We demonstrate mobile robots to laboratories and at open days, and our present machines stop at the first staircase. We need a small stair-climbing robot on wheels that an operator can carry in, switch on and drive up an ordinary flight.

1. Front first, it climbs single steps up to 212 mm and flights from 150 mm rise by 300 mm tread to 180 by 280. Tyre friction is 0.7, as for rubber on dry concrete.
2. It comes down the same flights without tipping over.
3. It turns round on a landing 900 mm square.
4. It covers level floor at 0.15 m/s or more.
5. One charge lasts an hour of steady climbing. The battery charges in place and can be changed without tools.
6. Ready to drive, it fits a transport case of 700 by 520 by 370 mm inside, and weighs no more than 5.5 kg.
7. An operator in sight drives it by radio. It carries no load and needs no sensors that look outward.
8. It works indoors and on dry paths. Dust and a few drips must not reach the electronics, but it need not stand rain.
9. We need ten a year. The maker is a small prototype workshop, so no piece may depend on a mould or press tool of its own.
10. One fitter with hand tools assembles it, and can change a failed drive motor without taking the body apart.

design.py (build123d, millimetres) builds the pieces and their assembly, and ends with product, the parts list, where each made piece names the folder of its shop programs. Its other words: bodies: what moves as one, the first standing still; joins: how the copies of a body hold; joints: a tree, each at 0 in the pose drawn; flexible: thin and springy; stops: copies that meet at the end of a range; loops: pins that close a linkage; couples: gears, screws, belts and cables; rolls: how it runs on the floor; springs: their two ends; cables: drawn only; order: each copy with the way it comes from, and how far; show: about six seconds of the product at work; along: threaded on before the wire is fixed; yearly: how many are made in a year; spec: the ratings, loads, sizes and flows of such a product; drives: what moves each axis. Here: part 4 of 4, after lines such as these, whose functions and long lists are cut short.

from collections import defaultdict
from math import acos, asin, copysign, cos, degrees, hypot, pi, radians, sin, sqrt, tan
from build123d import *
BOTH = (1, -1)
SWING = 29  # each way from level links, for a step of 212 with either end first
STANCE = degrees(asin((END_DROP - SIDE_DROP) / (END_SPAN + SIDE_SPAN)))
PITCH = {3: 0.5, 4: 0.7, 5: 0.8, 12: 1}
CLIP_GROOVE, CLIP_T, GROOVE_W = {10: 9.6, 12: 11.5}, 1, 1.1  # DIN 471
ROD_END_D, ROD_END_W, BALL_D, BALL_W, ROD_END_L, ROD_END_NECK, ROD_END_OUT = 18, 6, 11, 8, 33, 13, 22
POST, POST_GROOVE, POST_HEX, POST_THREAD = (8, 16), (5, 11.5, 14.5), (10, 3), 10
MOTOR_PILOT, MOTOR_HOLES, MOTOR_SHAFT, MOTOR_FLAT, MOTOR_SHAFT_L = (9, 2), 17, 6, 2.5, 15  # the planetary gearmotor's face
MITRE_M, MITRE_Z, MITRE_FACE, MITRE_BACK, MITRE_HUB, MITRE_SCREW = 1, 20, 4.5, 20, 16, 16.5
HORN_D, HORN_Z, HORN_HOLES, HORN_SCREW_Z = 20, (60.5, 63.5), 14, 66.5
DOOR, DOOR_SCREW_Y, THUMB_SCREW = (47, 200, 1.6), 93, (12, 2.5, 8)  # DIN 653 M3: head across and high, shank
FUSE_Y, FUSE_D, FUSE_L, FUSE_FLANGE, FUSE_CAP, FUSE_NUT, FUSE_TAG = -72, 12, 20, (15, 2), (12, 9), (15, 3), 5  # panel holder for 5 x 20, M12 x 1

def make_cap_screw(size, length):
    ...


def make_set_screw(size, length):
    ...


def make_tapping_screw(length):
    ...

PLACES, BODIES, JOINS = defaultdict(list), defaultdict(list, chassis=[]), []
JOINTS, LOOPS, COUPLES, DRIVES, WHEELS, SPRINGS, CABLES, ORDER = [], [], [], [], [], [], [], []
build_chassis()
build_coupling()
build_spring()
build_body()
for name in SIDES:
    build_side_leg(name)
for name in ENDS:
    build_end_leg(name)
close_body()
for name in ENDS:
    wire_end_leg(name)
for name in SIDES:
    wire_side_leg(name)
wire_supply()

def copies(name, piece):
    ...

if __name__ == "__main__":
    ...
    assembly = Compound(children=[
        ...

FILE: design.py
        *copies("Thread lock cap screw M5x16", make_cap_screw(5, 16)),  # Thread lock cap screw M5x16
        *copies("Cap screw M5x25", make_cap_screw(5, 25)),  # Cap screw M5x25
        *copies("Thread lock set screw M3x5", make_set_screw(3, 5)),  # Thread lock set screw M3x5
        *copies("Thread lock set screw M4x4", make_set_screw(4, 4)),  # Thread lock set screw M4x4
        *copies("Tapping screw short", make_tapping_screw(9.5)),  # Tapping screw short
        *copies("Tapping screw long", make_tapping_screw(13)),  # Tapping screw long
    ])

NYLON, ALLOY, SHAFT_ALLOY, SHEET_ALLOY, TUBE_ALLOY = "PA12", "aluminium 6061-T6", "aluminium 7075-T6", "aluminium 5052-H32", "aluminium 6063-T6"
STAINLESS = "stainless steel 303"
GREY, SILVER, WHITE, BLACK = "#a3a39f paint", "#bcc1c3 paint", "#ece9dc plastic", "#222222 plastic"
METAL, DARK, STEEL = "aluminium", "#303234 anodised aluminium", "stainless steel"
GEARMOTOR = "brushed DC planetary gear motor 25 x 56, 12 V 8 W, 216:1, 45 rpm, 0.8 N m at 0.6 A, 1.8 A stall, with suppression capacitor inside, 6 mm D shaft in two ball bearings for 140 N radial"
MITRE_GEAR = "case-hardened mitre gear module 1, 20 teeth, greased, "
STEERING_SERVO = "metal-gear servo 40 x 20 x 37, holes 49.5 x 10, 6 V 2 A, 1.3 N m, 180 degrees, with potentiometer and disc horn"
CAR_WHEEL = "model-car wheel 85 x 32, 12 mm hexagon, with glued rubber tyre"
PACK = "lithium polymer battery 11.1 V 2.2 Ah with XT60 lead, and a protection and balancing board of its own that reads its thermistor"
ROD_END = "rod end M5 male, ISO 12240-4"
FLANGED_BEARING = "flanged ball bearing F6800-2RS 10 x 19 x 5"
SEALED_696, SEALED_623 = "ball bearing 696-2RS 6 x 15 x 5", "ball bearing 623-2RS 3 x 10 x 4"


def made(name, material, finish, **more):
    return {name: {"folder": name.lower().replace(" ", "_"), "material": material, "finish": finish, **more}}


def thread(d, start, end, male=False):
    return {"male": male, "d": d, "pitch": PITCH[d], "from": list(start), "to": list(end)}


def unit(bought, material, finish, grams, *threads):
    return {"bought": bought, "material": material, "finish": finish, "grams": grams, **({"threads": list(threads)} if threads else {})}


product = {
    "name": "Stair-climbing wheeled rover robot",
    "yearly": 10,
    "pieces": {
        **made("Far flank", SHEET_ALLOY, GREY),
        **made("Near flank", SHEET_ALLOY, GREY),
        **made("Floor", SHEET_ALLOY, GREY),
        **made("Front hood", NYLON, SILVER),
        **made("Rear hood", NYLON, SILVER),
        **made("Front deck", NYLON, GREY),
        **made("Rear deck", NYLON, GREY),
        **made("Far side cover", NYLON, GREY),
        **made("Near side cover", NYLON, GREY),
        **made("End cover", NYLON, GREY),
        **made("Shroud", NYLON, GREY),
        **made("Frame plate", SHEET_ALLOY, METAL),
        **made("Main shaft", SHAFT_ALLOY, METAL),
        **made("Rear shaft", SHAFT_ALLOY, METAL),
        **made("End axle", SHAFT_ALLOY, METAL),
        **made("Side axle", SHAFT_ALLOY, METAL),
        **made("Push rod", ALLOY, METAL),
        **made("Leg pin", STAINLESS, STEEL),
        **made("Spacer", ALLOY, METAL),
        **made("Shaft spacer", ALLOY, METAL),
        **made("Side link", ALLOY, DARK),
        **made("End link", ALLOY, DARK),
        **made("Lower link", ALLOY, DARK),
        **made("End lower link", ALLOY, DARK),
        **made("Crank", ALLOY, DARK),
        **made("Spring lever", ALLOY, DARK),
        **made("Suspension spring", "stainless steel 304", STEEL),
        **made("Side tube", TUBE_ALLOY, METAL),
        **made("End tube", TUBE_ALLOY, METAL),
        **made("Tube plug", "foam", "black foam"),
        **made("Sleeve", NYLON, WHITE),
        **made("Gear case", NYLON, WHITE),
        **made("Bearing cap", NYLON, WHITE),
        **made("Wheel axle", STAINLESS, STEEL),
        **made("Side hub", ALLOY, METAL),
        **made("End hub", STAINLESS, STEEL),
        **made("Kingpin", STAINLESS, STEEL),
        **made("Kingpin spacer", STAINLESS, STEEL),
        **made("Kingpin housing", NYLON, BLACK),
        **made("Fixed gear", NYLON, WHITE),
        **made("Servo gear", NYLON, WHITE),
        **made("Steering bracket", NYLON, WHITE),
        **made("Support arm", NYLON, WHITE),
        **made("Tray", NYLON, WHITE),
        **made("Board cover", NYLON, WHITE),
        **made("Battery door", NYLON, GREY),
        **made("Battery pad", "foam", "black foam"),
        **made("Switch bracket", NYLON, BLACK),
        **made("Control board", "FR4", "green"),
        "Rim": unit(CAR_WHEEL, "PA6", "black plastic", 16),
        "Tyre": unit(CAR_WHEEL, "rubber", "#2b2b2b rubber", 28),
        "Gearmotor": unit(GEARMOTOR, "steel", "zinc steel", 108, *[thread(3, (s * MOTOR_HOLES / 2, 0, 0), (s * MOTOR_HOLES / 2, 0, -5)) for s in BOTH]),
        "Gearmotor shaft": unit(GEARMOTOR, "steel", "steel", 6),
        "Tag sleeve": unit("adhesive-lined heat-shrink sleeve 3.2, 4 long", "PVC", "#c0281e plastic", 0.05),
        "Tail sleeve": unit("adhesive-lined heat-shrink sleeve 4.8, 9 long", "PVC", "#e3c93a plastic", 0.1),
        "Motor connector": unit("keyed wire-to-wire connector JST RCY, 2 poles, 3 A, plug and socket", "PA6", "#c0281e plastic", 1),
        "Servo": unit(STEERING_SERVO, "PA6", "black plastic", 55),
        "Servo output": unit(STEERING_SERVO, "aluminium", "aluminium", 4, *[thread(3, (s * HORN_HOLES / 2, 0, HORN_Z[1]), (s * HORN_HOLES / 2, 0, HORN_Z[0])) for s in BOTH]),
        "Motor gear": unit(MITRE_GEAR + "D bore 6", "steel", "blackened steel", 17, thread(3, (MITRE_HUB / 2, 0, MITRE_SCREW), (MOTOR_FLAT, 0, MITRE_SCREW))),
        "Axle gear": unit(MITRE_GEAR + "bore 6 with keyway", "steel", "blackened steel", 17),
        "Battery": unit(PACK, "plastic", "#24407a plastic", 182),
        "Battery plug": unit(PACK, "PA6", "#e3c93a plastic", 3),
        "Battery socket": unit("XT60 panel socket, 30 A, holes 25 apart", "PA6", "#e3c93a plastic", 6),
        "Fuse holder": unit("panel fuse holder 5 x 20 with screw cap and 10 A fuse, M12 x 1", "PA6", "black plastic", 7, thread(FUSE_D, (0, 0, 0), (0, 0, FUSE_L / 2), True)),
        "Fuse holder nut": unit("panel nut M12 x 1", "PA6", "black plastic", 0.4, thread(FUSE_D, (0, 0, 0), (0, 0, FUSE_NUT[1]))),
        "Receiver": unit("radio receiver module 2.4 GHz 5 V with serial output", "plastic", "black plastic", 9),
        "Main switch": unit("rocker switch 21 x 15, 12 V 10 A, snap-in, with 4.8 tabs", "PA6", "black plastic", 4),
        "Charging socket": {"bought": "JACK 5.5x2.1"},
        "Socket nut": {"bought": "ISO4035 M8x1"},
        "Shaft bearing outer ring": unit(FLANGED_BEARING, "steel", "steel", 4),
        "Shaft bearing inner ring": unit(FLANGED_BEARING, "steel", "steel", 2),
        "Wheel bearing outer ring": unit(SEALED_696, "steel", "steel", 2.9),
        "Wheel bearing inner ring": unit(SEALED_696, "steel", "steel", 1),
        **{f"Kingpin bearing {ring} ring": {"bought": "BEARING 688"} for ring in ("outer", "inner")},
        "Arm bearing outer ring": unit(SEALED_623, "steel", "steel", 1.2),
        "Arm bearing inner ring": unit(SEALED_623, "steel", "steel", 0.4),
        "Pin bush": unit("flanged polymer plain bush 6 x 8 x 6, bore E10 once pressed into H7", "acetal (POM)", "#3c3c3c plastic", 0.3),
        "Axle bush": unit("flanged polymer plain bush 10 x 12 x 7, bore E10 once pressed into H7", "acetal (POM)", "#3c3c3c plastic", 0.6),
        "Rod end": unit(ROD_END, "steel", "zinc steel", 10, thread(5, (ROD_END_NECK, 0, 0), (ROD_END_L, 0, 0), True)),
        "Rod end ball": unit(ROD_END, "steel", "steel", 3),
        "Buffer": unit("rubber buffer bush, 12 across and 12 long, bonded to a steel sleeve of 9, bore 5", "rubber NR", "black rubber", 5),
        "Grommet": unit("split cable grommet for a 10 mm hole, bore 3.5", "rubber EPDM", "black rubber", 0.4),
        "Cable tie": unit("cable tie 2.5 x 100", "PA6", "black plastic", 0.2),
        "Connector tie": unit("cable tie 2.5 x 100", "PA6", "black plastic", 0.2),
        "Sleeve tie": unit("releasable cable tie 2.5 x 100, 10 of its tail left on", "PA6", "#e3c93a plastic", 0.2),
        "Lead sleeve": unit("soft tube 4.2 x 5.2, 18 long, slit to go round the leads", "PVC", "#e3c93a plastic", 0.2),
        "Case plug": unit("blanking plug for a 7 mm hole", "rubber NBR", "#ece9dc plastic", 0.2),
        "Thread lock spring post": unit("grooved anchor post for tension springs, M5 x 10, 16 long", "stainless steel 303", STEEL, 6, thread(5, (0, 0, 0), (0, 0, -POST_THREAD), True)),
        **{f"Key {size}": unit(f"parallel key DIN 6885 A {size}", "stainless steel 316", STEEL, grams) for size, grams in (("2x2x8", 0.2), ("3x3x10", 0.7), ("3x3x12", 0.8), ("4x4x12", 1.4))},
        **{f"Circlip {d}": {**unit(f"circlip DIN 471 {d} x 1", "stainless spring steel 301", STEEL, 0.4), "flexible": True} for d in CLIP_GROOVE},
        "Dowel": {"bought": "ISO2338 3x10"},
        "Shim": unit("shim ring 6 x 8 x 0.5, from a set: one behind the motor gear and one on each side of the axle gear set the mesh", "stainless steel 304", STEEL, 0.1),
        "Hub ring": unit("spacer ring 6 x 8 x 2", "stainless steel 304", STEEL, 0.3),
        "Shaft ring": unit("spacer ring 10 x 12 x 4", "stainless steel 304", STEEL, 1),
        "Wheel washer": {"bought": "ISO7089 M4"},
        "Washer M3": unit("large washer DIN 9021 M3", "stainless steel 304", "blackened steel", 0.3),
        "Washer M4": unit("large washer DIN 9021 M4", "stainless steel 304", STEEL, 0.8),
        "Washer M5": unit("large washer DIN 9021 M5", "stainless steel 304", STEEL, 1.5),
        "Kingpin washer": {"bought": "ISO7089 M5"},
        "Shoulder washer": {"bought": "ISO7089 M8"},
        "Kingpin shim": unit("shim ring 8 x 10 x 0.5", "stainless steel 304", STEEL, 0.1),
        "Wave washer": {**unit("wave washer for 16 mm bearings, 12 x 15.8 x 0.2, 1.7 high when free, 20 N at 1", "stainless spring steel 301", STEEL, 0.1), "flexible": True},
        "Self-locking thumb screw": unit("knurled thumb screw DIN 653 M3 x 8 with a nylon locking patch", "stainless steel 303", STEEL, 2.5, thread(3, (0, 0, 0), (0, 0, -THUMB_SCREW[2]), True)),
        "Jam nut": {"bought": "ISO4035 M5"},
        "Locking nut": {"bought": "ISO7040 M5"},
        "Wheel locking nut": {"bought": "ISO10511 M4"},
        "Insert": {"bought": "INSERT M3x4"},
        "Clinch nut": {"bought": "CLINCH M3"},
        # Machine screws are set with medium thread lock; the buffers' bolts and the wheels have locking nuts.
        **{f"Thread lock sunk screw {size}": {"bought": f"ISO10642 {size}", "finish": STEEL} for size in ("M3x6", "M3x8", "M3x10", "M3x30", "M4x16")},
        **{f"Thread lock screw {size}": {"bought": f"ISO7380 {size}"} for size in ("M3x6", "M3x8", "M4x8", "M5x10")},  # button heads
        **{f"Thread lock cap screw {size}": {"bought": f"ISO4762 {size}"} for size in ("M3x12", "M5x10", "M5x16")},
        "Cap screw M5x25": {"bought": "ISO4762 M5x25"},
        **{f"Thread lock set screw {size}": {"bought": f"ISO4026 {size}"} for size in ("M3x5", "M4x4")},
        "Tapping screw short": {"bought": "TAPPING 2.9x9.5"},
        "Tapping screw long": {"bought": "TAPPING 2.9x13"},
    },
    "bodies": dict(BODIES),
    "joins": JOINS,
    "joints": JOINTS,
    "loops": LOOPS,
    # The controller keeps the two steering angles in step; nothing couples them mechanically.
    "couples": COUPLES,
    "drives": DRIVES,
    "springs": SPRINGS,
    "stops": [{"joint": "suspension", "at": s * SWING - STANCE, "between": ["Crank-1", f"Buffer-{k + 1}"]} for k, s in enumerate(BOTH)],
    "rolls": {"along": [-1, 0, 0], "wheels": WHEELS},
    # Rails: 11.1 V, 8 A from the battery, by its XT60 plug and the 10 A fuse in its bay (red and black lead) to the board's XT30, and through the main switch (two red leads), which cuts all drives;
    #   6 V, 5 A for the servos from a TPS54560; 5 V, 0.1 A for controller and receiver from a 78M05.
    # Each of the four wheel motors: a DRV8872 bridge of its own, limited to 1.06 A, and two red leads; between pulses its bridge shorts it, and it brakes.
    #   A shunt in one lead and an INA241 give the winding's true current, 2 V an ampere about 2.5 V, driving, chopping or overrun. The controller trims the wheel's voltage
    #   by it to hold the speed, cuts a wheel after 2 s over 1 A (4.5 V, or 0.5 V in reverse), keeps the root mean square to 0.6 A, and stops on the bridges' fault line.
    # Charging: 12.6 V, 1 A from a three-cell charger, by the socket beside the switch (red and black lead), a diode and the fuse; the switch may be off.
    # Each steering servo, with its potentiometer: 6 V and a timer output of the ATmega328P, by a three-core lead.
    # Receiver: 5 V and the controller's serial input, by a three-core lead. The controller reads the battery's voltage on the board.
    # Each wheel motor has a pair of leads of its own, which parts from the board's pair at a connector on its leg's lower link: under a side link, on top of an end link.
    # At the board the leads end in keyed JST and XT30 plugs, at the switch in push-on receptacles, at battery socket and fuse holder in sleeved solder joints; these are not drawn
    "cables": CABLES,
    "order": ORDER,
    "show": [
        {"move": {"roll": 260}, "seconds": 1.3},
        {"move": {"suspension": 24, "roll": 340}, "seconds": 1},
        {"move": {"suspension": -22, "roll": 440}, "seconds": 1.4},
        {"move": {"suspension": 0, "roll": 520}, "seconds": 0.8},
        {"move": {"front steering": 60, "rear steering": -60}, "seconds": 0.6},
        {"move": {"front steering": -60, "rear steering": 60}, "seconds": 0.9},
        {"move": {"front steering": 0, "rear steering": 0}, "seconds": 0.5},
    ],
    "spec": {"grams": 4000, "volts": 11.1, "watts": 20, "run_hours": 1},
}
